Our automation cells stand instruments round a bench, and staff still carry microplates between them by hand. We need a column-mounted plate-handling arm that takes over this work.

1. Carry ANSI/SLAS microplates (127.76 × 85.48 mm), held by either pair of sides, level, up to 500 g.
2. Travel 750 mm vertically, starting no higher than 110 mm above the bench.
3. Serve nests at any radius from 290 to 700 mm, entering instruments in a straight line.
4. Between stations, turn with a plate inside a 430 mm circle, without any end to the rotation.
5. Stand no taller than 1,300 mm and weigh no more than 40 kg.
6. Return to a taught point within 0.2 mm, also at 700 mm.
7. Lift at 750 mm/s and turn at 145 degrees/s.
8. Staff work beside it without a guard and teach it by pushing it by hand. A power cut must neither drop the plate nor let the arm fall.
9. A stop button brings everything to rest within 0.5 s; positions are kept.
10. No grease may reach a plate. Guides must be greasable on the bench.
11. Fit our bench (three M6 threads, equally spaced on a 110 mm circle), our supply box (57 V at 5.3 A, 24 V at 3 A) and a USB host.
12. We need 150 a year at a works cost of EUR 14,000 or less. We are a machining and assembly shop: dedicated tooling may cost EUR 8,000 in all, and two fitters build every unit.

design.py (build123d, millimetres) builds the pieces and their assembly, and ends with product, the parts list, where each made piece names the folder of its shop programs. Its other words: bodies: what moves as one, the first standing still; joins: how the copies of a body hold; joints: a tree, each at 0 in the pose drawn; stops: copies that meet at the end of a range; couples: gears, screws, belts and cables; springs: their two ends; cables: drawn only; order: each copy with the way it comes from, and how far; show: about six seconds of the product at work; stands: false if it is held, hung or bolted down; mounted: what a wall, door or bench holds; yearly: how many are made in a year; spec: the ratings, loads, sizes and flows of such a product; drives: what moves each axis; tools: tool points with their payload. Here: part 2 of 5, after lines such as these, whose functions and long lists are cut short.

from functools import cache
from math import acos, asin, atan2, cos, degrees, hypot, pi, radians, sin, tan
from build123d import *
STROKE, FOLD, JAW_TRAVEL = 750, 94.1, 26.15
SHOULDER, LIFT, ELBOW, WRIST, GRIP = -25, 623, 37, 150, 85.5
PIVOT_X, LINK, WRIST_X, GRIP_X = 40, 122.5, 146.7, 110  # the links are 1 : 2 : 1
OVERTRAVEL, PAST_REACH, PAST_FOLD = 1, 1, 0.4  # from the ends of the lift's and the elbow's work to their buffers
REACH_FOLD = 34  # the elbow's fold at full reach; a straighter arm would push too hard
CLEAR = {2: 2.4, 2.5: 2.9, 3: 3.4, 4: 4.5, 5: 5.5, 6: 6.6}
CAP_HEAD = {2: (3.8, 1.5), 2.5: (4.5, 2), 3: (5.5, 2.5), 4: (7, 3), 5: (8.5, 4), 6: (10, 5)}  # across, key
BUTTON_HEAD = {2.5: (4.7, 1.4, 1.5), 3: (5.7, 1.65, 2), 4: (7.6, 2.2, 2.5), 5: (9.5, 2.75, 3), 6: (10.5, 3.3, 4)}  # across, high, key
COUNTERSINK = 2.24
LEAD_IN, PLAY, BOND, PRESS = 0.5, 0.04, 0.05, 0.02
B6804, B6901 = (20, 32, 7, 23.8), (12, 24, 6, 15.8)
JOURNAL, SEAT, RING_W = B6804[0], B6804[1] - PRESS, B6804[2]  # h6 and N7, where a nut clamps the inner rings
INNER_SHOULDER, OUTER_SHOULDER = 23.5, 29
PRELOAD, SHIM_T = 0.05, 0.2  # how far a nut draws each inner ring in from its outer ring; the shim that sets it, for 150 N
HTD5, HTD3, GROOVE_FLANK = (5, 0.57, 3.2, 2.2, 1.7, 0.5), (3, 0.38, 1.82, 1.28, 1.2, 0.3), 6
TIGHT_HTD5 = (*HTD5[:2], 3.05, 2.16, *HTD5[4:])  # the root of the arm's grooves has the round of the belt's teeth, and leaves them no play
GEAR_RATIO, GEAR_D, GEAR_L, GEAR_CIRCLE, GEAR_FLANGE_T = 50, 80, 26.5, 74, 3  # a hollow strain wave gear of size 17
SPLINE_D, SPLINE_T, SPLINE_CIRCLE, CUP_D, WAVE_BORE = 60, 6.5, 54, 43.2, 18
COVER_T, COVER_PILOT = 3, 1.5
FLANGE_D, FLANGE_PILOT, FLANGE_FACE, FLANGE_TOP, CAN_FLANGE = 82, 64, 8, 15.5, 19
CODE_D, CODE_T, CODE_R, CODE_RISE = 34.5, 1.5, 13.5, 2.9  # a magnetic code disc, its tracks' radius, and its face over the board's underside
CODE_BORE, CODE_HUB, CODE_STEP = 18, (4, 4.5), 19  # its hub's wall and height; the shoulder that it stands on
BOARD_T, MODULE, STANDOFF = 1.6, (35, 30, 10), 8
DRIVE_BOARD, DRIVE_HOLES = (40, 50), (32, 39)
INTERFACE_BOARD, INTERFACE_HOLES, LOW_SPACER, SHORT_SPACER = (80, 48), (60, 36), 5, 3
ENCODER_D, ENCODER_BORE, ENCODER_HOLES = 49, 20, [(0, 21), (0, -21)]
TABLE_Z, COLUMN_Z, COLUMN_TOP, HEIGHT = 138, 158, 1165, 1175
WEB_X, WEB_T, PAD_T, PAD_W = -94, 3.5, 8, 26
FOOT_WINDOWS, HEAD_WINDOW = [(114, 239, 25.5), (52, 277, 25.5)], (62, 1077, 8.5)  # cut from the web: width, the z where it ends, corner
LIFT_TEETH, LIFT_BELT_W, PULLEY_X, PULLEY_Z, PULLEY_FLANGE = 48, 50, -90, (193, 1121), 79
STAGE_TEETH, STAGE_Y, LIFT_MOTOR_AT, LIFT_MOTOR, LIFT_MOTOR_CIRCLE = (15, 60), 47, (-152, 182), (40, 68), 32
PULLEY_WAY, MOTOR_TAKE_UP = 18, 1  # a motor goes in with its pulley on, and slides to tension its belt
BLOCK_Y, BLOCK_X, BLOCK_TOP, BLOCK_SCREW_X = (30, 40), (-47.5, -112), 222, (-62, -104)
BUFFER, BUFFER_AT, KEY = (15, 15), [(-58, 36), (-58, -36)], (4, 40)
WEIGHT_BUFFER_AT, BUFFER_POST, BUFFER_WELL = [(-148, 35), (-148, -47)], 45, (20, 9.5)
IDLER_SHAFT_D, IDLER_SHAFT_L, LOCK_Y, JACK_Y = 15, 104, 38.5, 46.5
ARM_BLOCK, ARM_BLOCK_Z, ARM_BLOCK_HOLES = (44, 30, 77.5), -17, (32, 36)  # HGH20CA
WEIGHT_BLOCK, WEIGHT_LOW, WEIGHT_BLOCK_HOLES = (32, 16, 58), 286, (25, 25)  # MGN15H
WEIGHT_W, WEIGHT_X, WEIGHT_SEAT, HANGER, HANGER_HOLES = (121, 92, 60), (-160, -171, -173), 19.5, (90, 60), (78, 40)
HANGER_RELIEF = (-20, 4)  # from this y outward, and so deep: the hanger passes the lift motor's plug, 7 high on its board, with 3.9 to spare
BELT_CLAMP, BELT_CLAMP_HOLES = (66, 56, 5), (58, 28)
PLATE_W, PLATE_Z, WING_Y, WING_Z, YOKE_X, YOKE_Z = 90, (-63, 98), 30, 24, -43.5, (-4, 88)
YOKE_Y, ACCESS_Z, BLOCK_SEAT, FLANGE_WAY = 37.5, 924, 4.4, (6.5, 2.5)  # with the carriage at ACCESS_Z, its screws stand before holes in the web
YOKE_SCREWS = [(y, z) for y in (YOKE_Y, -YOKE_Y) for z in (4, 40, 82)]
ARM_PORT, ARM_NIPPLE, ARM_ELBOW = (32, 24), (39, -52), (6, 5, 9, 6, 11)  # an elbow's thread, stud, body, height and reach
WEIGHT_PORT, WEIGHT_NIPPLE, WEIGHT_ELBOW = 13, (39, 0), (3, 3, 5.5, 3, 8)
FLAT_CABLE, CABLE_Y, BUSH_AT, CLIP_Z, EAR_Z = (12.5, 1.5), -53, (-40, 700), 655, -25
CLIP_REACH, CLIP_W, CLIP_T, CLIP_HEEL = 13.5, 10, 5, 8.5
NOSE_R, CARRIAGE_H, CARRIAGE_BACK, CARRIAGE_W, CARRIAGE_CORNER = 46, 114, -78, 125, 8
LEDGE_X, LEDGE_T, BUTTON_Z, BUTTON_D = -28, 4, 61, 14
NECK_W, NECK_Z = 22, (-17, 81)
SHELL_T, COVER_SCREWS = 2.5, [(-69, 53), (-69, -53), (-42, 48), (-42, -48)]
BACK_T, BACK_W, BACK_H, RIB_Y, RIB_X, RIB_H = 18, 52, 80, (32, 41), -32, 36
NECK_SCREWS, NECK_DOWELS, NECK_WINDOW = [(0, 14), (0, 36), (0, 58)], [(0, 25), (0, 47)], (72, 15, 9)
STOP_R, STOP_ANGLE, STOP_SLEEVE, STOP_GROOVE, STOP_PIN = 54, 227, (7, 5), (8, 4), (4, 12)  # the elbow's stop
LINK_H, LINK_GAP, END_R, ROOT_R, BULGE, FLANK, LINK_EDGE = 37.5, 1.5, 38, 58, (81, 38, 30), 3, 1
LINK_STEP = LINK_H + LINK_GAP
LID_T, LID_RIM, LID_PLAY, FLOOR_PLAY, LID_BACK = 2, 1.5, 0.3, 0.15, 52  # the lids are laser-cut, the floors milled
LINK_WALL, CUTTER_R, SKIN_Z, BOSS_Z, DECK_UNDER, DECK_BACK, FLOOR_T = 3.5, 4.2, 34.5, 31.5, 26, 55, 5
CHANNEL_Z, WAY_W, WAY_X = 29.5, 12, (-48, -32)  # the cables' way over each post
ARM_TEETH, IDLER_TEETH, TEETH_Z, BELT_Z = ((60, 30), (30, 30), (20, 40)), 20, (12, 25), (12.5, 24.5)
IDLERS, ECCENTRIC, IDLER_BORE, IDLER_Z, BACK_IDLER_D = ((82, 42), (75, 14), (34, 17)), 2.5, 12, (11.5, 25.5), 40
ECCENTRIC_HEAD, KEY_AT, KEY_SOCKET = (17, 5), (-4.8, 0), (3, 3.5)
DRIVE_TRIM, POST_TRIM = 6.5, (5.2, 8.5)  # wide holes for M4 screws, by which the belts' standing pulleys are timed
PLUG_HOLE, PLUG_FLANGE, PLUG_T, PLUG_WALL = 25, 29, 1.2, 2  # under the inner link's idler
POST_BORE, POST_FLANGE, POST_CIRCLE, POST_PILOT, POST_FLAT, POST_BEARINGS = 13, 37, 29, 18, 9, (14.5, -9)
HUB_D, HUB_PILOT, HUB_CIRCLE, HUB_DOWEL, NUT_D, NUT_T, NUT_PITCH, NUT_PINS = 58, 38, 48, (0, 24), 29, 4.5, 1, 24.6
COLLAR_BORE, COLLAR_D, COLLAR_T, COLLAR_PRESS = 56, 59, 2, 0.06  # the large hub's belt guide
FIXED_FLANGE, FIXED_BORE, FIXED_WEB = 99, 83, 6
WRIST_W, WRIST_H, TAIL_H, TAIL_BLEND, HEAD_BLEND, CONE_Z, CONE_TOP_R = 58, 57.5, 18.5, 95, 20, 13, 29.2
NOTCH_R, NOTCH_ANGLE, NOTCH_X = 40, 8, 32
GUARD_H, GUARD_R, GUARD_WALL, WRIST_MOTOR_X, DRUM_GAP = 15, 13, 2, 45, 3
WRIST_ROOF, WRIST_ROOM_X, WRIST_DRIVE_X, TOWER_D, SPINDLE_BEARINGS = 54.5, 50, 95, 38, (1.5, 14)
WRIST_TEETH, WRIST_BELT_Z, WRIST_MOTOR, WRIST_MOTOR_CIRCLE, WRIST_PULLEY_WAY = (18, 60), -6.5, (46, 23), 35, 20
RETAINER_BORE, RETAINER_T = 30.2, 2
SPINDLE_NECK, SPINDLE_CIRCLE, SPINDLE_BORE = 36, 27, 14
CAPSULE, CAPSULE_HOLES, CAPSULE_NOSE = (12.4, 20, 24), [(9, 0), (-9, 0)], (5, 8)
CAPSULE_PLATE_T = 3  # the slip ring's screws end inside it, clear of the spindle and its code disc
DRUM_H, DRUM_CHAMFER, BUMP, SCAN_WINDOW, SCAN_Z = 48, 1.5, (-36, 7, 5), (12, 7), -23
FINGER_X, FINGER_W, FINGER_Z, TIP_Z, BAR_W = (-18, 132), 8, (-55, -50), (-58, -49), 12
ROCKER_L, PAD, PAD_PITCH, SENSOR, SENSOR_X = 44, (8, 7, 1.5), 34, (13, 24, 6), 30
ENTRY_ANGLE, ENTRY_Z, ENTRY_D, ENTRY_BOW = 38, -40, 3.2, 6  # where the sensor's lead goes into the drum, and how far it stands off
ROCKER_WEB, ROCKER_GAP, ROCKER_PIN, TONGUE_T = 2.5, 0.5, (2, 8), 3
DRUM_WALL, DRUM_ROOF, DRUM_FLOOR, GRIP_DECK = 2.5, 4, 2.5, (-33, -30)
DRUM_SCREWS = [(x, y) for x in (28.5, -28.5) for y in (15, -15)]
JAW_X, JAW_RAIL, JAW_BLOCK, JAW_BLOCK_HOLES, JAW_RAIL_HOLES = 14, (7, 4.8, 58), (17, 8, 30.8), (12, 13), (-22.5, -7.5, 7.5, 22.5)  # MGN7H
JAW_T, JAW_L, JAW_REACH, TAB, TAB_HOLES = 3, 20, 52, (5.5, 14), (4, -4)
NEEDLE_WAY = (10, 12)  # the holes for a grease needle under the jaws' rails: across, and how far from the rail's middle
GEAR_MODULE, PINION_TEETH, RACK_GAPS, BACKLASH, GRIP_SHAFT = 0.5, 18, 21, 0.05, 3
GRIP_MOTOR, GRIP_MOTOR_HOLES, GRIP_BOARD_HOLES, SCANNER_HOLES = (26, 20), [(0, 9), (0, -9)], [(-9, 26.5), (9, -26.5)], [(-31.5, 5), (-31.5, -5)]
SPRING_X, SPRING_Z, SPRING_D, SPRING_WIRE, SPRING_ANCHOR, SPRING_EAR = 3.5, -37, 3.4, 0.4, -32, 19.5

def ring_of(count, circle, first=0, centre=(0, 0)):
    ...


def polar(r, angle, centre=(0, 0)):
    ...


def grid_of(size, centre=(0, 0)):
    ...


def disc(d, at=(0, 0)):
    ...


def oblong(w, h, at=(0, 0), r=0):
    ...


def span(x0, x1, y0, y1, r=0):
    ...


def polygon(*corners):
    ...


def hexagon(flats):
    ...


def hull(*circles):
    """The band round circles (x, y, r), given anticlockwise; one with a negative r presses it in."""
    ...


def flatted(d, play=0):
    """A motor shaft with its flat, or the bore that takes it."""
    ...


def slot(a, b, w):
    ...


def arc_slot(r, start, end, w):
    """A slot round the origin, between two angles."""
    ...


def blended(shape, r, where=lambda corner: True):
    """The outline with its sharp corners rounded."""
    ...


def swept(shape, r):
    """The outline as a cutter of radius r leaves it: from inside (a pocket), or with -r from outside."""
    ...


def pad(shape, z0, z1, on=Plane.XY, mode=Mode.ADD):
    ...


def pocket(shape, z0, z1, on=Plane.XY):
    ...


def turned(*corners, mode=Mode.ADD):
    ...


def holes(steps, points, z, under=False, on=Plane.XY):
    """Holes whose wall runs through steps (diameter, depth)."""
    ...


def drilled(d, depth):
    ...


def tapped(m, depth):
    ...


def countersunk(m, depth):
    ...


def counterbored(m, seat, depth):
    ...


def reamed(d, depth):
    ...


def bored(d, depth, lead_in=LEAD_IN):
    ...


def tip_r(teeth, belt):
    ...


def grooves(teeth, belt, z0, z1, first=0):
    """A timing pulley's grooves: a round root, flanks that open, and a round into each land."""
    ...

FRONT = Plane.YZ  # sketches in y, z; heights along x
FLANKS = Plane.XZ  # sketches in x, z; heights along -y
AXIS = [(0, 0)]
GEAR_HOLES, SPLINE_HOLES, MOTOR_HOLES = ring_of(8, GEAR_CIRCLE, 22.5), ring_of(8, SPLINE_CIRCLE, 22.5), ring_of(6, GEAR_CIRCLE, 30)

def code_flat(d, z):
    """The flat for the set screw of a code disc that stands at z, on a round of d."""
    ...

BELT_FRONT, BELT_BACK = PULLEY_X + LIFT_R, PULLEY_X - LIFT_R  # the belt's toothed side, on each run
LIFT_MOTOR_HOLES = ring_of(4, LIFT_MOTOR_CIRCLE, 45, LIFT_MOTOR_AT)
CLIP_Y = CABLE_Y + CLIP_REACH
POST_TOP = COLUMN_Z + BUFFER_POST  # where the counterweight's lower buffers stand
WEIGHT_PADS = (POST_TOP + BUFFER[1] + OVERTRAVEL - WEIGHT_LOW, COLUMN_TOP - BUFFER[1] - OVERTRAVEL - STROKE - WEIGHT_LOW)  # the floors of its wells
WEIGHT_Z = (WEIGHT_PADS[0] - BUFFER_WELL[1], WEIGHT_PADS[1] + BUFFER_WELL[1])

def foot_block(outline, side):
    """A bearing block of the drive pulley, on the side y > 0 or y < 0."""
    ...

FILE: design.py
def take_up(at, w):
    """A slot in which a motor slides to tension its belt."""
    return slot((at[0] - MOTOR_TAKE_UP, at[1]), (at[0] + MOTOR_TAKE_UP, at[1]), w)


def make_motor_block():
    thick = BLOCK_Y[1] - BLOCK_Y[0]
    outline = span(*BLOCK_X, COLUMN_Z, BLOCK_TOP) + span(BLOCK_X[1], LIFT_MOTOR_AT[0] - 18, COLUMN_Z, POST_TOP)
    with BuildPart() as block:
        foot_block(blended(outline, 4.5, lambda corner: corner.Y > COLUMN_Z), 1)
        pocket(take_up(LIFT_MOTOR_AT, PULLEY_WAY), -BLOCK_Y[1], -BLOCK_Y[0], FLANKS)
        for at in LIFT_MOTOR_HOLES:
            pocket(take_up(at, CLEAR[3]), -BLOCK_Y[1], -BLOCK_Y[0], FLANKS)
            pocket(take_up(at, 6.5), -BLOCK_Y[1], -BLOCK_Y[1] + thick / 2, FLANKS)
        holes(tapped(4, 7.5), WEIGHT_BUFFER_AT[:1], POST_TOP)
    return block.part


def make_drive_shaft():
    head, end, d = -BLOCK_Y[0] - 7, STAGE_Y + 8, B6901[0]
    with BuildPart() as shaft:
        turned((0, head - 2), (15, head - 2, 0.3), (15, head), (d, head), (d, end, LEAD_IN), (0, end))
        pocket(slot((0, (KEY[0] - KEY[1]) / 2), (0, (KEY[1] - KEY[0]) / 2), KEY[0]), d / 2 - 2.5, d / 2, FRONT)  # DIN 6885
        pocket(span(-d, d, BLOCK_Y[1], end + 1), d / 2 - 1, d / 2, FRONT)
    return shaft.part


def make_idler_shaft():
    end, d, flat = IDLER_SHAFT_L / 2, IDLER_SHAFT_D - PLAY, WEB_X - PULLEY_X
    with BuildPart() as shaft:
        turned((0, -end), (d, -end, LEAD_IN), (d, end, LEAD_IN), (0, end))
        for side in (1, -1):
            pocket(span(-d, d, side * (HEAD_WINDOW[0] / 2 - 0.5), side * (end + 1)), -d, flat, FRONT)
        holes(drilled(5, d), [(0, LOCK_Y), (0, -LOCK_Y)], flat, under=True, on=FRONT)
        holes(drilled(4, d + 2), [(0, JACK_Y), (0, -JACK_Y)], d / 2 + 1, on=FLANKS)
    return shaft.part


def belt_teeth(centre, count, face, way):
    """Grooves for the lift belt's teeth in a clamp's face."""
    for k in range(count):
        z = centre + (k - (count - 1) / 2) * HTD5[0]
        pocket(slot((-LIFT_BELT_W / 2, z), (LIFT_BELT_W / 2, z), HTD5[2]), face, face + way * HTD5[3], FRONT)


def make_carriage_plate():
    back = WEB_X + ARM_BLOCK[1]
    with BuildPart() as plate:
        outline = span(-PLATE_W / 2, PLATE_W / 2, *PLATE_Z, 2) - span(-WING_Y, WING_Y, WING_Z, 2 * PLATE_Z[1], 6.5)
        ear = span(CABLE_Y - CLIP_HEEL, 0, EAR_Z - CLIP_W / 2 - 2, EAR_Z + CLIP_W / 2 + 2, 2)  # the rolling cable lies on it
        pad(blended(outline + ear, CUTTER_R, lambda corner: corner.Y < 0), back, BELT_FRONT, FRONT)
        pocket(span(-LIFT_BELT_W / 2 - CUTTER_R, LIFT_BELT_W / 2 + CUTTER_R, PLATE_Z[0] - 10, 6.6, CUTTER_R), BELT_FRONT - HTD5[3] - 0.3, BELT_FRONT, FRONT)
        belt_teeth(17.5, 4, BELT_FRONT, -1)  # the last groove runs out over the upper edge
        holes(counterbored(5, BELT_FRONT - back - BLOCK_SEAT, BELT_FRONT - back), grid_of(ARM_BLOCK_HOLES, (0, ARM_BLOCK_Z)), BELT_FRONT, on=FRONT)
        holes(counterbored(5, 5.5, BELT_FRONT - back), YOKE_SCREWS, back, under=True, on=FRONT)
        holes(counterbored(3, BELT_FRONT - back - WEB_T, BELT_FRONT - back), [(CLIP_Y, EAR_Z)], back, under=True, on=FRONT)
        holes(drilled(6, BELT_FRONT - back), [ARM_NIPPLE], BELT_FRONT, on=FRONT)  # the nipple in front, the grease line's elbow behind
    return plate.part


def make_yoke():
    thick, (z, wide, high) = YOKE_X - BELT_FRONT, NECK_WINDOW
    with BuildPart() as yoke:
        pad(span(-PLATE_W / 2, PLATE_W / 2, *YOKE_Z, 2), BELT_FRONT, YOKE_X, FRONT)
        pocket(oblong(LIFT_BELT_W + 1, 4 * YOKE_Z[1]), BELT_FRONT, BELT_FRONT + HTD5[4], FRONT)
        for side in (1, -1):  # it goes down past the top pulley's flanges
            pocket(oblong(FLANGE_WAY[0], 4 * YOKE_Z[1], (side * (LIFT_BELT_W + FLANGE_WAY[0]) / 2, 0)), BELT_FRONT, BELT_FRONT + FLANGE_WAY[1], FRONT)
        pocket(slot((-PLATE_W, z), (wide / 2 - high / 2, z), high), YOKE_X - 4.5, YOKE_X, FRONT)  # the cables' way to the neck
        holes(drilled(5, thick), YOKE_SCREWS + NECK_SCREWS, YOKE_X, on=FRONT)
        holes(drilled(4.02, thick), NECK_DOWELS, YOKE_X, on=FRONT)
    return yoke.part


def make_neck():
    front, (z, wide, high) = PIVOT_X + CARRIAGE_BACK, NECK_WINDOW
    with BuildPart() as neck:
        pad(span(-NECK_W / 2, NECK_W / 2, *NECK_Z, 4) - oblong(wide, high, (0, z), 3.2), YOKE_X, front, FRONT)
        holes(drilled(CLEAR[5], front - YOKE_X), NECK_SCREWS, front, on=FRONT)
        holes(drilled(4 - PRESS, front - YOKE_X), NECK_DOWELS, front, on=FRONT)
    return neck.part


def make_hanger():
    front = WEB_X - PAD_T - WEIGHT_BLOCK[1]
    with BuildPart() as hanger:
        pad(oblong(*HANGER, r=3), BELT_BACK, front, FRONT)
        pocket(span(-HANGER[0], HANGER_RELIEF[0], -HANGER[1], HANGER[1]), front - HANGER_RELIEF[1], front, FRONT)
        belt_teeth(0, 13, BELT_BACK, 1)  # both ends of the belt meet here; the outer grooves run out over the edges
        holes(counterbored(3, front - BELT_BACK - BLOCK_SEAT, front - BELT_BACK), grid_of(WEIGHT_BLOCK_HOLES), BELT_BACK, under=True, on=FRONT)
        holes(drilled(5, front - BELT_BACK), grid_of(HANGER_HOLES), front, on=FRONT)
        holes(drilled(3, front - BELT_BACK), grid_of(BELT_CLAMP_HOLES), front, on=FRONT)
        holes(drilled(3, front - BELT_BACK), [WEIGHT_NIPPLE], front, on=FRONT)  # the nipple behind, the grease line's elbow in front
    return hanger.part


def make_belt_clamp():
    back = BELT_BACK - BELT_CLAMP[2]
    with BuildPart() as clamp:
        pad(oblong(*BELT_CLAMP[:2], r=2), back, BELT_BACK, FRONT)
        pocket(oblong(LIFT_BELT_W + 1, 2 * BELT_CLAMP[1]), BELT_BACK - HTD5[4], BELT_BACK, FRONT)
        holes(countersunk(3, BELT_CLAMP[2]), grid_of(BELT_CLAMP_HOLES), back, under=True, on=FRONT)
    return clamp.part


def make_counterweight():
    thick, recess = BELT_BACK - WEIGHT_X[1], BELT_BACK - BELT_CLAMP[2] - 0.5
    with BuildPart() as weight:
        for width, back in zip(WEIGHT_W, WEIGHT_X):
            pad(span(-width / 2, width / 2, *WEIGHT_Z), back, BELT_BACK, FRONT)
        pocket(oblong(BELT_CLAMP[0] + 1, 3 * WEIGHT_Z[1]), recess, BELT_BACK, FRONT)  # it goes down over the clamped belt
        pocket(span(0, WEIGHT_W[0], WEIGHT_Z[0], WEIGHT_PADS[0]), recess, BELT_BACK, FRONT)  # room for the motor's belt while the buffers give
        for end, floor in zip(WEIGHT_Z, WEIGHT_PADS):
            pocket(Sketch() + [disc(BUFFER_WELL[0], at) for at in WEIGHT_BUFFER_AT], end, floor)
        holes(counterbored(5, thick - WEIGHT_SEAT, thick), grid_of(HANGER_HOLES), WEIGHT_X[1], under=True, on=FRONT)
        holes(drilled(10, thick), [WEIGHT_NIPPLE], WEIGHT_X[1], under=True, on=FRONT)  # the grease gun's way to the nipple
    return weight.part


def make_cable_clamp():
    with BuildPart() as clamp:
        pad(span(-CLIP_REACH - CLIP_HEEL, 4, -CLIP_W / 2, CLIP_W / 2, 1), 0, CLIP_T)
        pocket(oblong(FLAT_CABLE[0] + 1, 2 * CLIP_W, (-CLIP_REACH, 0)), 0, FLAT_CABLE[1] - 0.2)
        holes(drilled(3, CLIP_T), AXIS, CLIP_T)
    return clamp.part


# Carriage

ELBOW_DRIVE_Z = 44


def carriage_outline(inset=0):
    x, y = CARRIAGE_BACK + CARRIAGE_CORNER, CARRIAGE_W / 2 - CARRIAGE_CORNER
    return hull((0, 0, NOSE_R - inset), (x, y, CARRIAGE_CORNER - inset), (x, -y, CARRIAGE_CORNER - inset))


def bracket_back(play=0):
    half = CARRIAGE_W / 2 - SHELL_T - play
    return span(2 * CARRIAGE_BACK, CARRIAGE_BACK + CARRIAGE_CORNER, -half, half)


def make_carriage_bracket():
    face, (z, _, high) = CARRIAGE_BACK + BACK_T, NECK_WINDOW
    spare = degrees((STOP_GROOVE[0] - STOP_SLEEVE[0]) / 2 / STOP_R)
    with BuildPart() as bracket:
        pad(carriage_outline(SHELL_T + 0.3) + (carriage_outline() & bracket_back(0.3)), 0, FLANGE_FACE)
        pad(carriage_outline() & span(2 * CARRIAGE_BACK, LEDGE_X, -CARRIAGE_W, CARRIAGE_W), 0, LEDGE_T)
        pad(span(CARRIAGE_BACK, RIB_X, -RIB_Y[1], RIB_Y[1]) - span(face, 0, -RIB_Y[0], RIB_Y[0], 8.5), LEDGE_T, RIB_H)
        pad(span(CARRIAGE_BACK, face, -BACK_W / 2, BACK_W / 2), LEDGE_T, BACK_H)
        holes(bored(FLANGE_PILOT + PLAY, FLANGE_FACE), AXIS, FLANGE_FACE)
        holes(drilled(DRIVE_TRIM, FLANGE_FACE), MOTOR_HOLES, FLANGE_FACE)
        pocket(arc_slot(STOP_R, STOP_ANGLE - FOLD - PAST_FOLD + spare, STOP_ANGLE - REACH_FOLD + PAST_REACH - spare, STOP_GROOVE[0]), 0, STOP_GROOVE[1])  # its ends are the elbow's stops
        holes(counterbored(3, 3.2, FLANGE_FACE), COVER_SCREWS, 0, under=True)
        holes(counterbored(5, 5, BACK_T), NECK_SCREWS, face, on=FRONT)
        holes(drilled(high + 2, BACK_T), [(0, z)], face, on=FRONT)
        holes(tapped(2.5, 6), grid_of(DRIVE_HOLES[::-1], (0, ELBOW_DRIVE_Z)), face, on=FRONT)
        holes(drilled(4.02, 6), NECK_DOWELS, CARRIAGE_BACK, under=True, on=FRONT)
    return bracket.part


def make_carriage_cover():
    with BuildPart() as cover:
        pad(carriage_outline(), 0, CARRIAGE_H)
        fillet(cover.edges().group_by(Axis.Z)[-1], 1.5)
        pocket(carriage_outline(SHELL_T), 0, CARRIAGE_H - SHELL_T)
        for x, y in COVER_SCREWS:
            pad(slot((x, y), (x, y * 1.1), 9) & carriage_outline(1), FLANGE_FACE, FLANGE_FACE + 12)
        pocket(span(2 * CARRIAGE_BACK, LEDGE_X + 0.8, -CARRIAGE_W, CARRIAGE_W), 0, LEDGE_T + 0.3)
        pocket(bracket_back(), 0, FLANGE_FACE)
        for width, height in ((CARRIAGE_W - 2 * CARRIAGE_CORNER, FLANGE_FACE), (2 * RIB_Y[1], RIB_H), (BACK_W, BACK_H)):  # the bracket closes the back
            pocket(oblong(2 * SHELL_T + 1, width + 0.8, (CARRIAGE_BACK, 0)), 0, height + 0.4)
        holes(drilled(4, 8), COVER_SCREWS, FLANGE_FACE, under=True)
        holes([(BUTTON_D + 0.6, 0), (BUTTON_D + 0.6, 1.2), (12.2, 1.2), (12.2, 5)], [(0, BUTTON_Z)], NOSE_R, on=FRONT)
    return cover.part


# Links

LINK_LENGTHS = (LINK, 2 * LINK, LINK)
HUB_HOLES, POST_HOLES = ring_of(6, HUB_CIRCLE), [polar(POST_CIRCLE / 2, angle) for angle in (55, 125, 235, 305)]
FLOOR_INSET, LID_INSET = 5.2, 5.5  # of the screws, from the link's outside
ROOT_SLOPE = degrees(asin((ROOT_R - END_R) / LINK))


def link_outline(k, inset=0):
    length, r = LINK_LENGTHS[k], END_R - inset
    if k == 0:
        return hull((0, 0, ROOT_R - inset), (length, 0, r), (*BULGE[:2], BULGE[2] - inset))
    swell = length / 2 * tan(radians(FLANK))
    return hull((0, 0, r), (length / 2, -swell, r), (length, 0, r), (length / 2, swell, r))


def along_flank(k, x, side):
    return x, side * ((END_R - LID_INSET) / cos(radians(FLANK)) + min(x, LINK_LENGTHS[k] - x) * tan(radians(FLANK)))


def along_root(distance):
    return polar(distance, ROOT_SLOPE, polar(ROOT_R - FLOOR_INSET, ROOT_SLOPE - 90))


FLOOR_HOLES = [polar(ROOT_R - FLOOR_INSET, angle) for angle in (95, 360 - STOP_ANGLE, 180, STOP_ANGLE, 265)] + [along_root(42), along_root(84), (34, 57.3), (123, 39.3)]
UNDER_HOLES = (FLOOR_HOLES,
               [(LID_INSET - END_R, 0)] + [along_flank(1, x, side) for x in (18, 115, 212) for side in (1, -1)],
               [polar(END_R - LID_INSET, angle) for angle in (100, 180)] + [along_flank(2, x, -1) for x in (18, 84)])
LID_HOLES = [(28, 0), (-38, 24), (-38, -24)]  # from the outer pivot
ROOT_LID_HOLES = [(LINK + 28, 0), (76, -34), (72, 24), (100, 38)]


def from_pivot(k, points):
    return [(LINK_LENGTHS[k] + x, y) for x, y in points]


def idler_screw(k):
    return IDLERS[k][0] + ECCENTRIC, IDLERS[k][1]


PLUG_AT, STOP_PIN_AT = idler_screw(0), polar(STOP_R, STOP_ANGLE)


def top_lid_outline(k, play=0):
    shape = link_outline(k, LID_RIM + play)
    cut = span(-ROOT_R, LINK_LENGTHS[k] - LID_BACK + play, -ROOT_R, ROOT_R) if k else disc(2 * (ROOT_R + play))
    return swept(shape - cut, 3.2 - play)


def link_body(k):
    """A link is open below; its outer end has a deck that holds the post, with a way for the cables under a lid."""
    length, under, boss = LINK_LENGTHS[k], FLOOR_T if k == 0 else LID_T, 5.6 if k == 0 else 8
    pad(link_outline(k), 0, LINK_H)
    fillet(edges().filter_by(Plane.XY), LINK_EDGE)
    pocket(link_outline(k, LID_RIM), 0, under)
    room = link_outline(k, LINK_WALL) - [disc(boss, at) for at in UNDER_HOLES[k]]
    pocket(swept(room, CUTTER_R), under, DECK_UNDER)
    pocket(swept(room & span(-2 * ROOT_R, length - DECK_BACK, -2 * ROOT_R, 2 * ROOT_R), CUTTER_R), DECK_UNDER, BOSS_Z)
    if k == 1:
        pocket(swept(room & span(HUB_D / 2 + 3, length - DECK_BACK, -ROOT_R, ROOT_R), CUTTER_R), BOSS_Z, SKIN_Z)
    pad(disc(ECCENTRIC_HEAD[0], idler_screw(k)), IDLER_Z[1], SKIN_Z)
    holes(tapped(4, 7.5), [idler_screw(k)], IDLER_Z[1], under=True)
    holes(tapped(2.5, 7), UNDER_HOLES[k], under, under=True)
    pocket(top_lid_outline(k), LINK_H - LID_T, LINK_H)
    pocket(slot((length + WAY_X[0] + WAY_W / 2, 0), (length, 0), WAY_W), CHANNEL_Z, LINK_H)
    pocket(slot((length + WAY_X[0] + WAY_W / 2, 0), (length + WAY_X[1] + WAY_W / 2, 0), WAY_W), DECK_UNDER, LINK_H)
    holes(bored(POST_PILOT, LINK_H), [(length, 0)], DECK_UNDER, under=True)
    deck, (wide, head) = LINK_H - LID_T - DECK_UNDER, POST_TRIM
    holes([(head, 0), (head, deck - 4), (wide, deck - 4), (wide, deck)], from_pivot(k, POST_HOLES), LINK_H - LID_T)
    holes(drilled(2.5, deck), from_pivot(k, LID_HOLES) if k else ROOT_LID_HOLES, LINK_H - LID_T)


def hub_seat(top):
    """Where a link, or the wrist's tail, hangs on the hub above it."""
    wall = LINK_H - BOSS_Z
    holes(bored(HUB_PILOT, wall), AXIS, top)
    holes(drilled(CLEAR[4], wall), HUB_HOLES, top)
    holes(drilled(3.02, wall), [HUB_DOWEL], top)


def make_inner_link():
    with BuildPart() as link:
        link_body(0)
        holes(bored(FIXED_FLANGE + 0.8, LINK_H - BOSS_Z), AXIS, LINK_H)
        holes(reamed(STOP_PIN[0] - PRESS, STOP_PIN[1] - STOP_SLEEVE[1]), [STOP_PIN_AT], LINK_H)
    return link.part


def make_middle_link():
    with BuildPart() as link:
        link_body(1)
        hub_seat(LINK_H)
    return link.part


def make_outer_link():
    with BuildPart() as link:
        link_body(2)
        hub_seat(LINK_H)
    return link.part


def make_link_floor():
    top = LINK_STEP - GEAR_L - COVER_T
    with BuildPart() as floor:
        pad(link_outline(0, LID_RIM + FLOOR_PLAY) - disc(HUB_D + 2, (LINK, 0)), 0, FLOOR_T)
        pad(disc(GEAR_D), FLOOR_T, top)
        holes(bored(SPLINE_D, top - 3), AXIS, top)
        pocket(slot((0, 0), (LINK + WAY_X[0] + WAY_W / 2, 0), WAY_W), 3, top)
        holes(counterbored(3, 3.2, top), GEAR_HOLES, 0, under=True)
        holes(counterbored(2.5, 2.7, FLOOR_T), FLOOR_HOLES, 0, under=True)
        pocket(disc(PLUG_HOLE, PLUG_AT), 0, FLOOR_T)  # keys reach the idler's screw and eccentric here
        pocket(disc(PLUG_FLANGE + 0.6, PLUG_AT), 0, PLUG_T)
        pocket(disc(PLUG_HOLE + 2, PLUG_AT), PLUG_T + PLUG_WALL, FLOOR_T)
    return floor.part


def under_lid(k, hub_d):
    """Its outer end is a fork round the hub, so it comes off with the next link in place."""
    length = LINK_LENGTHS[k]
    with BuildPart() as lid:
        pad(link_outline(k, LID_RIM + LID_PLAY) - [disc(hub_d + 2, (length, 0)), span(length, 2 * length, -ROOT_R, ROOT_R)], 0, LID_T)
        holes(countersunk(2.5, LID_T), UNDER_HOLES[k], 0, under=True)
    return lid.part


def make_middle_lid():
    return under_lid(1, HUB_D)


def make_outer_lid():
    return under_lid(2, COLLAR_D)


def make_inner_lid():
    with BuildPart() as lid:
        pad(top_lid_outline(0, LID_PLAY), 0, LID_T)
        holes(countersunk(2.5, LID_T), ROOT_LID_HOLES, LID_T)
    return lid.part


def make_pivot_lid():
    with BuildPart() as lid:
        pad(Pos(-LINK, 0) * top_lid_outline(2, LID_PLAY), 0, LID_T)
        holes(countersunk(2.5, LID_T), LID_HOLES, LID_T)
    return lid.part


# Pivots: a post hangs from each link's deck, and the next link's hub turns on it

POST_RINGS = (POST_BEARINGS[0] - PRELOAD, POST_BEARINGS[1] + PRELOAD)  # the inner rings
SPINDLE_RINGS = (SPINDLE_BEARINGS[0] + PRELOAD, SPINDLE_BEARINGS[1] - PRELOAD)
LONG_NUT_Z, SHORT_NUT_Z, SPINDLE_NUT_Z = TEETH_Z[0] - LINK_STEP, POST_RINGS[1], SPINDLE_RINGS[1] + RING_W  # where each ring nut bears


def post(nut_z):
    end, shoulder = nut_z - NUT_T, POST_RINGS[0] + RING_W
    turned((POST_BORE, end, 1.5), (JOURNAL, end, 0.8), (JOURNAL, shoulder), (INNER_SHOULDER, shoulder), (INNER_SHOULDER, shoulder + 0.5),
           (POST_FLANGE, shoulder + 0.5, 0.3), (POST_FLANGE, DECK_UNDER, 0.3), (POST_PILOT - PLAY, DECK_UNDER), (POST_PILOT - PLAY, CHANNEL_Z - 0.5, LEAD_IN),
           (POST_BORE, CHANNEL_Z - 0.5, 1.5))
    holes(drilled(4, DECK_UNDER - shoulder - 0.5), POST_HOLES, DECK_UNDER)

def make_long_post():
    with BuildPart() as part:
        post(LONG_NUT_Z)
        pocket(span(-JOURNAL, JOURNAL, LONG_NUT_Z - NUT_T - 1, POST_BEARINGS[1] - 1), POST_FLAT, JOURNAL, FRONT)  # the flat that holds the pulley
    return part.part


def make_short_post():
    with BuildPart() as part:
        post(SHORT_NUT_Z)
    return part.part


def make_ring_nut():
    with BuildPart() as nut:
        turned((JOURNAL, 0, 0.3), (INNER_SHOULDER, 0), (INNER_SHOULDER, -0.5), (NUT_D, -0.5, 0.3), (NUT_D, -NUT_T, 0.3), (JOURNAL, -NUT_T, 0.3))
        holes(drilled(2.2, 2.5), ring_of(2, NUT_PINS, 90), -NUT_T, under=True)  # for a pin spanner
    return nut.part


def inner_spacer(rings):
    """With its shim it is shorter than the outer rings' distance: the nut takes up the bearings' clearance and preloads them, and then draws up solid."""
    low, high = min(rings) + RING_W + SHIM_T, max(rings)
    with BuildPart() as spacer:
        turned((JOURNAL + 0.1, low, 0.3), (INNER_SHOULDER, low), (INNER_SHOULDER, high), (JOURNAL + 0.1, high, 0.3))
    return spacer.part


def make_post_spacer():
    return inner_spacer(POST_RINGS)


def make_spindle_spacer():
    return inner_spacer(SPINDLE_RINGS)


def hub(teeth, body):
    tip, face, low, high = 2 * tip_r(teeth, HTD5), -LINK_GAP, POST_BEARINGS[1], POST_BEARINGS[0] + RING_W
    with BuildPart() as part:
        turned((SEAT, low, LEAD_IN), (HUB_PILOT - PLAY, low, LEAD_IN), (HUB_PILOT - PLAY, face), (body, face, 0.3), (body, TEETH_Z[0]), (tip, TEETH_Z[0]), (tip, TEETH_Z[1], 0.3),
               (POST_FLANGE + 1, TEETH_Z[1], 0.3), (POST_FLANGE + 1, high), (SEAT, high, LEAD_IN), (SEAT, POST_BEARINGS[0]),
               (OUTER_SHOULDER, POST_BEARINGS[0]), (OUTER_SHOULDER, low + RING_W), (SEAT, low + RING_W))
        grooves(teeth, TIGHT_HTD5, *TEETH_Z)
        holes(tapped(4, 7.5), HUB_HOLES, face, under=True)
        holes(reamed(3 - PRESS, 5), [HUB_DOWEL], face, under=True)
    return part.part


def make_small_hub():
    return hub(ARM_TEETH[0][1], HUB_D)


def make_large_hub():
    """Its body lies inside the grooves' roots, so the belt slides on from below."""
    return hub(ARM_TEETH[2][1], COLLAR_BORE)


def make_belt_collar():
    """It is pushed onto the large hub after the belt, and guides the belt's lower edge; the wrist's tail shuts it in."""
    bore, flange, low, high = COLLAR_BORE - COLLAR_PRESS, 2 * tip_r(ARM_TEETH[2][1], HTD5) + 4, 0.2 - LINK_GAP, TEETH_Z[0]
    with BuildPart() as collar:
        turned((bore, low), (COLLAR_D, low, 0.3), (COLLAR_D, high - COLLAR_T), (flange, high - COLLAR_T), (flange, high, 0.3), (bore, high, LEAD_IN))
    return collar.part


def first_groove(k):
    """The angle of a standing pulley's grooves at which, with the arm straight, its belt's free run holds a whole number of teeth."""
    standing, turning = (tip_r(teeth, HTD5) + HTD5[1] for teeth in ARM_TEETH[k])
    half_loop = hull((0, 0, standing), (LINK_LENGTHS[k], 0, turning)).wire().length / 2
    return degrees(round(half_loop, 3) % HTD5[0] / standing)


def post_pulley(k):
    teeth = ARM_TEETH[k][0]
    tip, top, bore = 2 * tip_r(teeth, HTD5), POST_RINGS[1] + LINK_STEP, JOURNAL + PLAY
    with BuildPart() as part:
        turned((0, TEETH_Z[0]), (tip, TEETH_Z[0], 0.3), (tip, TEETH_Z[1]), (tip + 4, TEETH_Z[1]), (tip + 4, TEETH_Z[1] + 1.5), (INNER_SHOULDER, TEETH_Z[1] + 1.5),
               (INNER_SHOULDER, top), (0, top))
        pocket(disc(bore) - span(POST_FLAT + PLAY / 2, bore, -bore, bore), TEETH_Z[0], top)
        holes(bored(bore, 3), AXIS, top)
        grooves(teeth, TIGHT_HTD5, *TEETH_Z, first_groove(k))
    return part.part


def make_middle_pulley():
    return post_pulley(1)


def make_outer_pulley():
    return post_pulley(2)


def make_fixed_pulley():
    teeth = ARM_TEETH[0][0]
    tip, (low, high) = 2 * tip_r(teeth, HTD5), (z - LINK_STEP for z in TEETH_Z)
    with BuildPart() as pulley:
        turned((FIXED_BORE, low, LEAD_IN), (tip, low, 0.3), (tip, high), (FIXED_FLANGE, high), (FIXED_FLANGE, 0, LEAD_IN), (FLANGE_PILOT + PLAY, 0, LEAD_IN),
               (FLANGE_PILOT + PLAY, -FIXED_WEB), (FIXED_BORE, -FIXED_WEB))
        grooves(teeth, TIGHT_HTD5, low, high, first_groove(0))
        holes(drilled(4, FIXED_WEB), MOTOR_HOLES, 0)
    return pulley.part


def eccentric_blank():
    (across, thick), head, end = ECCENTRIC_HEAD, IDLER_Z[0], IDLER_Z[1] - 0.3
    with BuildPart() as stud:
        turned((0, head - thick), (across, head - thick, 0.3), (across, head), (IDLER_BORE - PLAY, head), (IDLER_BORE - PLAY, end, LEAD_IN), (0, end))
        holes(drilled(CLEAR[4], end - head + thick), [(ECCENTRIC, 0)], end)
        holes(drilled(KEY_SOCKET[0], KEY_SOCKET[1] + 0.5), [KEY_AT], head - thick, under=True)
    return stud.part


def make_eccentric():
    """A hexagon key turns it about its screw."""
    face = IDLER_Z[0] - ECCENTRIC_HEAD[1]
    with BuildPart() as stud:
        add(eccentric_blank())
        pocket(Pos(*KEY_AT) * hexagon(KEY_SOCKET[0] + BOND), face, face + KEY_SOCKET[1])
    return stud.part


# Wrist

HEAD, WRIST_MOTOR_AT = (WRIST_X, 0), (WRIST_X - WRIST_MOTOR_X, 0)
FRAME_HOLES = [polar(END_R - 5, angle) for angle in (150, 210)] + [(WRIST_ROOM_X + 1, side * (WRIST_W / 2 - 5)) for side in (1, -1)] + [polar(END_R - 4.8, angle, HEAD) for angle in (0, 100, -100)]
GUARD_HOLES = [polar(END_R - 4.5, angle, HEAD) for angle in (55, -55, 125, -125)]
WRIST_MOTOR_HOLES = ring_of(4, WRIST_MOTOR_CIRCLE, 0, WRIST_MOTOR_AT)[1:]
SPINDLE_HOLES = ring_of(4, SPINDLE_CIRCLE, 45)
CONE_SLOPE = (END_R - CONE_TOP_R) / (WRIST_H - CONE_Z)
TOWER_TOP = SPINDLE_BEARINGS[1] + RING_W
WRIST_ENCODER_Z = TOWER_TOP + STANDOFF
CAPSULE_Z = WRIST_ENCODER_Z + BOARD_T + STANDOFF


def wrist_outline(inset=0):
    shape = span(0, WRIST_X, inset - WRIST_W / 2, WRIST_W / 2 - inset) + [disc(2 * (END_R - inset), at) for at in ((0, 0), HEAD)]
    return blended(blended(shape, TAIL_BLEND + inset, lambda corner: corner.X < WRIST_X / 2), HEAD_BLEND + inset)


def wrist_notch():
    """The room in which the outer link swings."""
    start = polar(NOTCH_R, -NOTCH_ANGLE)
    end = polar(2 * NOTCH_R, 90 - NOTCH_ANGLE, start)
    return disc(2 * NOTCH_R) + [polygon((0, 0), start, end, (0, end[1])), span(-NOTCH_R, NOTCH_X, -ROOT_R, ROOT_R)]


def head_cone():
    return [Plane.XY.offset(z) * slot((0, 0), HEAD, 2 * (END_R - CONE_SLOPE * (z - CONE_Z))) for z in (CONE_Z - 5, WRIST_H + 1)]


def make_wrist_housing():
    half, rib_z = WRIST_W / 2 - LINK_WALL, WRIST_ROOF - MODULE[2] + SHORT_SPACER
    with BuildPart() as housing:
        pad(blended(wrist_outline() - wrist_notch(), 4), 0, WRIST_H)
        loft(head_cone(), ruled=True, mode=Mode.INTERSECT)
        pad(wrist_outline(), 0, CONE_Z - 1)
        pad(wrist_outline() & span(-END_R, WRIST_X / 2, -END_R, END_R), 0, TAIL_H)
        pocket(wrist_outline(LID_RIM), 0, FLOOR_T)
        pocket(swept(wrist_outline(LINK_WALL) - [disc(7, at) for at in FRAME_HOLES], CUTTER_R), FLOOR_T, TAIL_H - LINK_H + BOSS_Z)
        room = (slot((0, 0), HEAD, 2 * half) & span(WRIST_ROOM_X, 2 * WRIST_X, -END_R, END_R)) - [disc(7, at) for at in FRAME_HOLES[2:4]]
        pocket(swept(room, 6.5), FLOOR_T, rib_z)
        ribs = [oblong(7, 2 * END_R, (WRIST_DRIVE_X + side * DRIVE_HOLES[1] / 2, 0)) for side in (1, -1)]  # the drive board hangs under them on four spacers, its module against the roof
        for bay in (room - ribs).faces():
            pocket(swept(bay, 6.5), FLOOR_T, WRIST_ROOF)
        hub_seat(TAIL_H)
        holes(tapped(2.5, 6), FRAME_HOLES, FLOOR_T, under=True)
        holes(tapped(2.5, 6.5), grid_of(DRIVE_HOLES[::-1], (WRIST_DRIVE_X, 0)), rib_z, under=True)
    return housing.part


def make_wrist_frame():
    ears = [(WRIST_X + x, y) for x, y in ENCODER_HOLES]
    lip = TOWER_TOP - SPINDLE_BEARINGS[0]
    with BuildPart() as frame:
        pad(wrist_outline(LID_RIM + FLOOR_PLAY), 0, FLOOR_T)
        pad(swept(disc(TOWER_D, HEAD) + slot(*ears, 7), -CUTTER_R), FLOOR_T, TOWER_TOP)
        pocket(disc(46) + slot((0, 0), (WRIST_ROOM_X + 6, 0), 16), 1.5, FLOOR_T)  # room for the cables under the post
        holes(bored(SEAT, lip) + [(OUTER_SHOULDER, lip), (OUTER_SHOULDER, TOWER_TOP)], [HEAD], TOWER_TOP)  # one seat for both bearings
        pocket(take_up(WRIST_MOTOR_AT, WRIST_PULLEY_WAY), 0, FLOOR_T)
        for at in WRIST_MOTOR_HOLES:
            pocket(take_up(at, CLEAR[3]), 0, FLOOR_T)
            pocket(take_up(at, 6.4), 0, 2)
        holes(countersunk(2.5, FLOOR_T), FRAME_HOLES, 0, under=True)
        holes(drilled(2.5, FLOOR_T), GUARD_HOLES, FLOOR_T)
        holes(tapped(2.5, 7), ears, TOWER_TOP)
    return frame.part


def make_bearing_spacer():
    low, high = SPINDLE_BEARINGS[0] + RING_W, SPINDLE_BEARINGS[1]
    with BuildPart() as spacer:
        turned((OUTER_SHOULDER, low), (SEAT - 0.1, low, 0.3), (SEAT - 0.1, high, 0.3), (OUTER_SHOULDER, high))
    return spacer.part


def make_bearing_retainer():
    with BuildPart() as retainer:
        pad(disc(TOWER_D) + slot(*ENCODER_HOLES, 7) - disc(RETAINER_BORE), 0, RETAINER_T)
        holes(drilled(2.7, RETAINER_T), ENCODER_HOLES, RETAINER_T)
    return retainer.part


def guard_outline(inset=0):
    return hull((*HEAD, END_R - inset), (*WRIST_MOTOR_AT, GUARD_R - inset))


def make_belt_guard():
    with BuildPart() as guard:
        pad(guard_outline(), -GUARD_H, 0)
        pocket(swept(guard_outline(GUARD_WALL) - [disc(5.6, at) for at in GUARD_HOLES], 3.2), GUARD_WALL - GUARD_H, 0)
        holes(drilled(SPINDLE_NECK + 2, GUARD_WALL), [HEAD], -GUARD_H, under=True)
        holes(countersunk(2.5, GUARD_H), GUARD_HOLES, -GUARD_H, under=True)
    return guard.part


def make_wrist_spindle():
    tip, face, ring = 2 * tip_r(WRIST_TEETH[1], HTD3), -GUARD_H - DRUM_GAP, WRIST_ENCODER_Z + CODE_RISE
    low, high, end = WRIST_BELT_Z - 3.5, WRIST_BELT_Z + 3.5, ring + CODE_T + CODE_HUB[1]
    with BuildPart() as spindle:
        turned((SPINDLE_BORE, face - 2, 1), (POST_PILOT - PLAY, face - 2, LEAD_IN), (POST_PILOT - PLAY, face), (SPINDLE_NECK, face, 0.3), (SPINDLE_NECK, low - 1.5),
               (tip + 3, low - 1.5), (tip + 3, low), (tip, low), (tip, high, 0.3), (INNER_SHOULDER, high), (INNER_SHOULDER, SPINDLE_RINGS[0]), (JOURNAL, SPINDLE_RINGS[0]),
               (JOURNAL, TOWER_TOP + NUT_T + 0.3), (CODE_BORE + 0.6, TOWER_TOP + NUT_T + 1), (CODE_BORE + 0.6, ring), (CODE_BORE - PLAY, ring),
               (CODE_BORE - PLAY, end, 0.3), (SPINDLE_BORE, end, LEAD_IN))
        grooves(WRIST_TEETH[1], HTD3, low, high)
        code_flat(CODE_BORE - PLAY, ring)
        holes(tapped(3, 7), SPINDLE_HOLES, face, under=True)
    return spindle.part


def make_capsule_plate():
    with BuildPart() as plate:
        ends = [(*at, 3.5) for at in ENCODER_HOLES]
        pad((hull((0, 0, 13), ends[0]) + hull((0, 0, 13), ends[1])) - disc(CAPSULE[0] + 0.4), 0, CAPSULE_PLATE_T)
        holes(drilled(CLEAR[2.5], CAPSULE_PLATE_T), ENCODER_HOLES, CAPSULE_PLATE_T)
        holes(drilled(2, CAPSULE_PLATE_T), CAPSULE_HOLES, CAPSULE_PLATE_T)
    return plate.part


# Gripper

PINION_R = GEAR_MODULE * PINION_TEETH / 2
RACK_PITCH = pi * GEAR_MODULE
JAW_TOP = GRIP_DECK[0] - JAW_BLOCK[1]
JAW_AT = GRIP / 2 - JAW_REACH  # from the middle of its travel
SENSOR_HOLES = [(SENSOR_X - 2, y) for y in (8.5, -8.5)]
SENSOR_LEAD, BUSH_HOLE = (SENSOR_X, 0), 4.8
SENSOR_Z = -DRUM_H - SENSOR[2] / 2
LAMPS_AT = [(y, SENSOR_Z) for y in (-5, 5)]
ENTRY = Plane(origin=(0, 0, ENTRY_Z), z_dir=(*polar(1, ENTRY_ANGLE), 0))
PIN_Y = (ROCKER_WEB + ROCKER_GAP + FINGER_W) / 2  # from a rocker's face to its pin
ROCKER_SWING = degrees(ROCKER_GAP / (ROCKER_L / 2))  # either way, until an end of its slot meets the tongue
SPRING_L = JAW_AT + SPRING_EAR - SPRING_ANCHOR - 2


def drum_outline(inset=0):
    x, y, r = BUMP
    return hull((0, 0, END_R - inset), (x + max(3.2 + inset - r, 0), y, max(r - inset, 3.2)), (x + max(3.2 + inset - r, 0), -y, max(r - inset, 3.2)))


def make_gripper_drum():
    rim = DRUM_FLOOR - DRUM_H
    with BuildPart() as drum:
        pad(drum_outline(), rim, 0)
        chamfer(drum.edges().group_by(Axis.Z)[-1], DRUM_CHAMFER)
        corners = grid_of((2 * (JAW_X + JAW_BLOCK[0] / 2) - 3.4, JAW_BLOCK[2] + JAW_TRAVEL - 4.2))  # the guide blocks' corners run into these
        pocket(drum_outline(DRUM_WALL) + [disc(6.4, at) for at in corners], rim, GRIP_DECK[1])
        pocket(swept(drum_outline(DRUM_WALL) - [slot((x, y), (1.2 * x, 1.2 * y), 7) for x, y in DRUM_SCREWS], 6.5), rim, -DRUM_ROOF)
        holes(bored(POST_PILOT, DRUM_ROOF), AXIS, 0)
        holes(drilled(CLEAR[3], DRUM_ROOF), SPINDLE_HOLES, 0)
        holes(tapped(2.5, 8), DRUM_SCREWS, GRIP_DECK[1], under=True)
        pocket(oblong(*SCAN_WINDOW, (0, SCAN_Z), 1.7), BUMP[0] - BUMP[2], BUMP[0], FRONT)
        holes(drilled(ENTRY_D, DRUM_WALL + 1), AXIS, END_R, on=ENTRY)
    return drum.part


def make_gripper_deck():
    thick, top = GRIP_DECK[1] - GRIP_DECK[0], GRIP_DECK[1]
    with BuildPart() as deck:
        pad(drum_outline(DRUM_WALL + LID_PLAY) - [disc(7), disc(BUSH_HOLE, SENSOR_LEAD)], *GRIP_DECK)
        holes(drilled(CLEAR[2.5], thick), DRUM_SCREWS, top)
        holes(countersunk(2, thick), GRIP_MOTOR_HOLES + SCANNER_HOLES, GRIP_DECK[0], under=True)
        holes(drilled(2, thick), [(side * JAW_X, y) for side in (1, -1) for y in JAW_RAIL_HOLES], top)
        holes(drilled(2.5, thick), GRIP_BOARD_HOLES, top)
        holes(drilled(2 - PRESS, thick), [(side * SPRING_X, side * SPRING_ANCHOR) for side in (1, -1)], top)
    return deck.part


def make_gripper_floor():
    top = DRUM_FLOOR - DRUM_H
    with BuildPart() as floor:
        pad(drum_outline(), -DRUM_H, top)
        chamfer(floor.edges().group_by(Axis.Z)[0], DRUM_CHAMFER)
        pad(Sketch() + [disc(6, at) for at in DRUM_SCREWS], top, GRIP_DECK[0])
        for side in (1, -1):  # the slots' ends are the jaws' stops
            pocket(slot((side * JAW_X, (TAB[0] + 1 - TAB[1] - JAW_TRAVEL) / 2), (side * JAW_X, (TAB[1] + JAW_TRAVEL - TAB[0] - 1) / 2), TAB[0] + 1), -DRUM_H, top)
            pocket(disc(NEEDLE_WAY[0], (side * JAW_X, -side * NEEDLE_WAY[1])), -DRUM_H, top)  # with the jaws open, a needle reaches both flanks of the rail
        holes(countersunk(2.5, DRUM_H + GRIP_DECK[0]), DRUM_SCREWS, -DRUM_H, under=True)
        holes(drilled(2, DRUM_FLOOR), SENSOR_HOLES, top)
    return floor.part


def tab_outline(play=0):
    return slot((JAW_X, (TAB[0] - TAB[1]) / 2), (JAW_X, (TAB[1] - TAB[0]) / 2), TAB[0] + play)


def jaw_blank():
    low, length = JAW_TOP - JAW_T, (RACK_GAPS + 1) * RACK_PITCH
    body = span(JAW_X - JAW_BLOCK[0] / 2, JAW_X + JAW_BLOCK[0] / 2, -JAW_L / 2, JAW_L / 2) + span(PINION_R - GEAR_MODULE, 9, -length / 2, SPRING_EAR)
    with BuildPart() as jaw:
        pad(body + disc(4, (SPRING_X, SPRING_EAR)), low, JAW_TOP)
        pad(tab_outline(), FINGER_Z[1] - 1, low)
        holes(countersunk(2, JAW_T), grid_of(JAW_BLOCK_HOLES, (JAW_X, 0)), low, under=True)
        holes(tapped(2.5, 6), [(JAW_X, y) for y in TAB_HOLES], FINGER_Z[1] - 1, under=True)
        holes(drilled(2 - PRESS, JAW_T), [(SPRING_X, SPRING_EAR)], JAW_TOP)
    return jaw.part


def make_jaw():
    tip, root = PINION_R - GEAR_MODULE, PINION_R + 1.25 * GEAR_MODULE
    half = lambda x: RACK_PITCH / 4 + BACKLASH / 2 - (x - PINION_R) * tan(radians(20))
    gap = polygon((tip - 0.1, -half(tip - 0.1)), (root, -half(root)), (root, half(root)), (tip - 0.1, half(tip - 0.1)))
    with BuildPart() as jaw:
        add(jaw_blank())
        pocket(Sketch() + [Pos(0, (k - (RACK_GAPS - 1) / 2) * RACK_PITCH) * gap for k in range(RACK_GAPS)], JAW_TOP - JAW_T, JAW_TOP)
    return jaw.part


def pinion_blank():
    with BuildPart() as blank:
        pad(disc(2 * (PINION_R + GEAR_MODULE)) - flatted(GRIP_SHAFT, BOND), -JAW_T - 0.5, 0.5)
    return blank.part


def make_pinion():
    base, root, tip = PINION_R * cos(radians(20)), PINION_R - 1.25 * GEAR_MODULE, PINION_R + GEAR_MODULE + 0.2
    involute = lambda r: degrees(tan(acos(base / r)) - acos(base / r))
    half = lambda r: degrees((RACK_PITCH + 2 * BACKLASH) / 4 / PINION_R) + involute(r) - involute(PINION_R)
    flanks = [[polar(r, side * half(r)) for r in (base, PINION_R + 0.1, tip)] for side in (-1, 1)]
    floor = [polar(root, side * half(base)) for side in (-1, 1)]
    gap = Face(Wire([*(Edge.make_three_point_arc(*flank) for flank in flanks), Edge.make_line(flanks[0][2], flanks[1][2]), Edge.make_line(*floor),
                     *(Edge.make_line(a, flank[0]) for a, flank in zip(floor, flanks))]))
    with BuildPart() as pinion:
        add(pinion_blank())
        pocket(Sketch([Rot(0, 0, 360 * (k + 0.5) / PINION_TEETH) * gap for k in range(PINION_TEETH)]), -JAW_T - 0.5, 0.5)
    return pinion.part


def finger(way):
    """An L on the jaw's tab, with a tongue for its rocker; way is 1 if it points the way the jaw lies from the pinion, -1 if it points past the pinion."""
    inner, neck = JAW_REACH + PAD[2], GRIP_X - ROCKER_L / 2 - ROCKER_GAP
    back = min(FINGER_X[0], way * JAW_X - BAR_W / 2)
    arm = span(way * back, way * (neck - 2.6), inner, inner + FINGER_W)
    tongue = span(way * (neck - FINGER_W), way * FINGER_X[1], inner + ROCKER_WEB + ROCKER_GAP, inner + FINGER_W)
    root = span(way * back, way * (JAW_X + BAR_W / 2), inner - 7, inner + 1)
    bar = span(JAW_X - BAR_W / 2, JAW_X + BAR_W / 2, -TAB[1] / 2 - 2, inner)
    with BuildPart() as part:
        pad(blended(arm + [tongue, root, bar], 2.6, lambda corner: abs(corner.X) < GRIP_X / 2 or abs(corner.X) < neck and corner.Y > inner + 1), *FINGER_Z)
        pocket(span(way * neck, way * 2 * GRIP_X, 0, 2 * inner), FINGER_Z[0] + TONGUE_T, FINGER_Z[1])
        pocket(tab_outline(2 * PLAY), FINGER_Z[1] - 1, FINGER_Z[1])
        holes(countersunk(2.5, FINGER_Z[1] - FINGER_Z[0]), [(JAW_X, y) for y in TAB_HOLES], FINGER_Z[0], under=True)
        holes(drilled(ROCKER_PIN[0] + 0.1, TONGUE_T), [(way * GRIP_X, inner + PIN_Y)], FINGER_Z[0], under=True)
    return part.part


def make_left_finger():
    return finger(1)


def make_right_finger():
    return finger(-1)


def rocker_slot():
    return oblong(2 * ROCKER_L, TONGUE_T + 2 * PLAY, (0, FINGER_Z[0] + TONGUE_T / 2))


def make_rocker():
    """A finger's tip. It swings on a pin at the grip point, so that both of its pads press alike however the finger bends."""
    with BuildPart() as rocker:
        pad(span(-ROCKER_L / 2, ROCKER_L / 2, -PIN_Y, FINGER_W - PIN_Y, 1), *TIP_Z)
        holes(drilled(ROCKER_PIN[0] - PRESS, TIP_Z[1] - TIP_Z[0]), AXIS, TIP_Z[1])
        pocket(rocker_slot(), PIN_Y - ROCKER_WEB, -FINGER_W, FLANKS)
    return rocker.part


def make_finger_pad():
    with BuildPart() as part:
        pad(oblong(*PAD[:2], r=1), 0, PAD[2])
    return part.part


def make_jaw_spring():
    with BuildPart() as spring:
        pad(disc(SPRING_D) - disc(SPRING_D - 2 * SPRING_WIRE), 0, SPRING_L)
    return spring.part


# Bought parts, to their catalogue sizes

def shank(m, length, top=0):
    return [(0, -length), (m, -length, m / 10), (m, top)]


def key_socket(key, top, depth):
    pocket(hexagon(key), top - depth, top)


@cache
def cap_screw(m, length):
    across, key = CAP_HEAD[m]
    with BuildPart() as screw:
        turned(*shank(m, length), (across, 0), (across, m, m / 12), (0, m))
        key_socket(key, m, 0.55 * m)
    return screw.part


@cache
def low_screw(m, length):
    across, high = CAP_HEAD[m][0], 0.7 * m
    with BuildPart() as screw:
        turned(*shank(m, length), (across, 0), (across, high, m / 12), (0, high))
        key_socket(BUTTON_HEAD[m][2], high, 0.8 * high)
    return screw.part


@cache
def button_screw(m, length):
    across, high, key = BUTTON_HEAD[m]
    with BuildPart() as screw:
        turned(*shank(m, length), (across, 0), (across, 0.15 * high), (0.8 * across, 0.65 * high), (0.5 * across, high), (0, high))
        key_socket(key, high, 0.6 * high)
    return screw.part


@cache
def flat_screw(m, length):
    with BuildPart() as screw:
        turned(*shank(m, length, -(COUNTERSINK - 1) * m / 2), (COUNTERSINK * m, 0), (0, 0))
        key_socket(0.64 * m, 0, 0.4 * m)
    return screw.part


@cache
def set_screw(m, length):
    with BuildPart() as screw:
        turned(*shank(m, length), (0, 0))
        key_socket(m / 2, 0, 0.45 * m)
    return screw.part
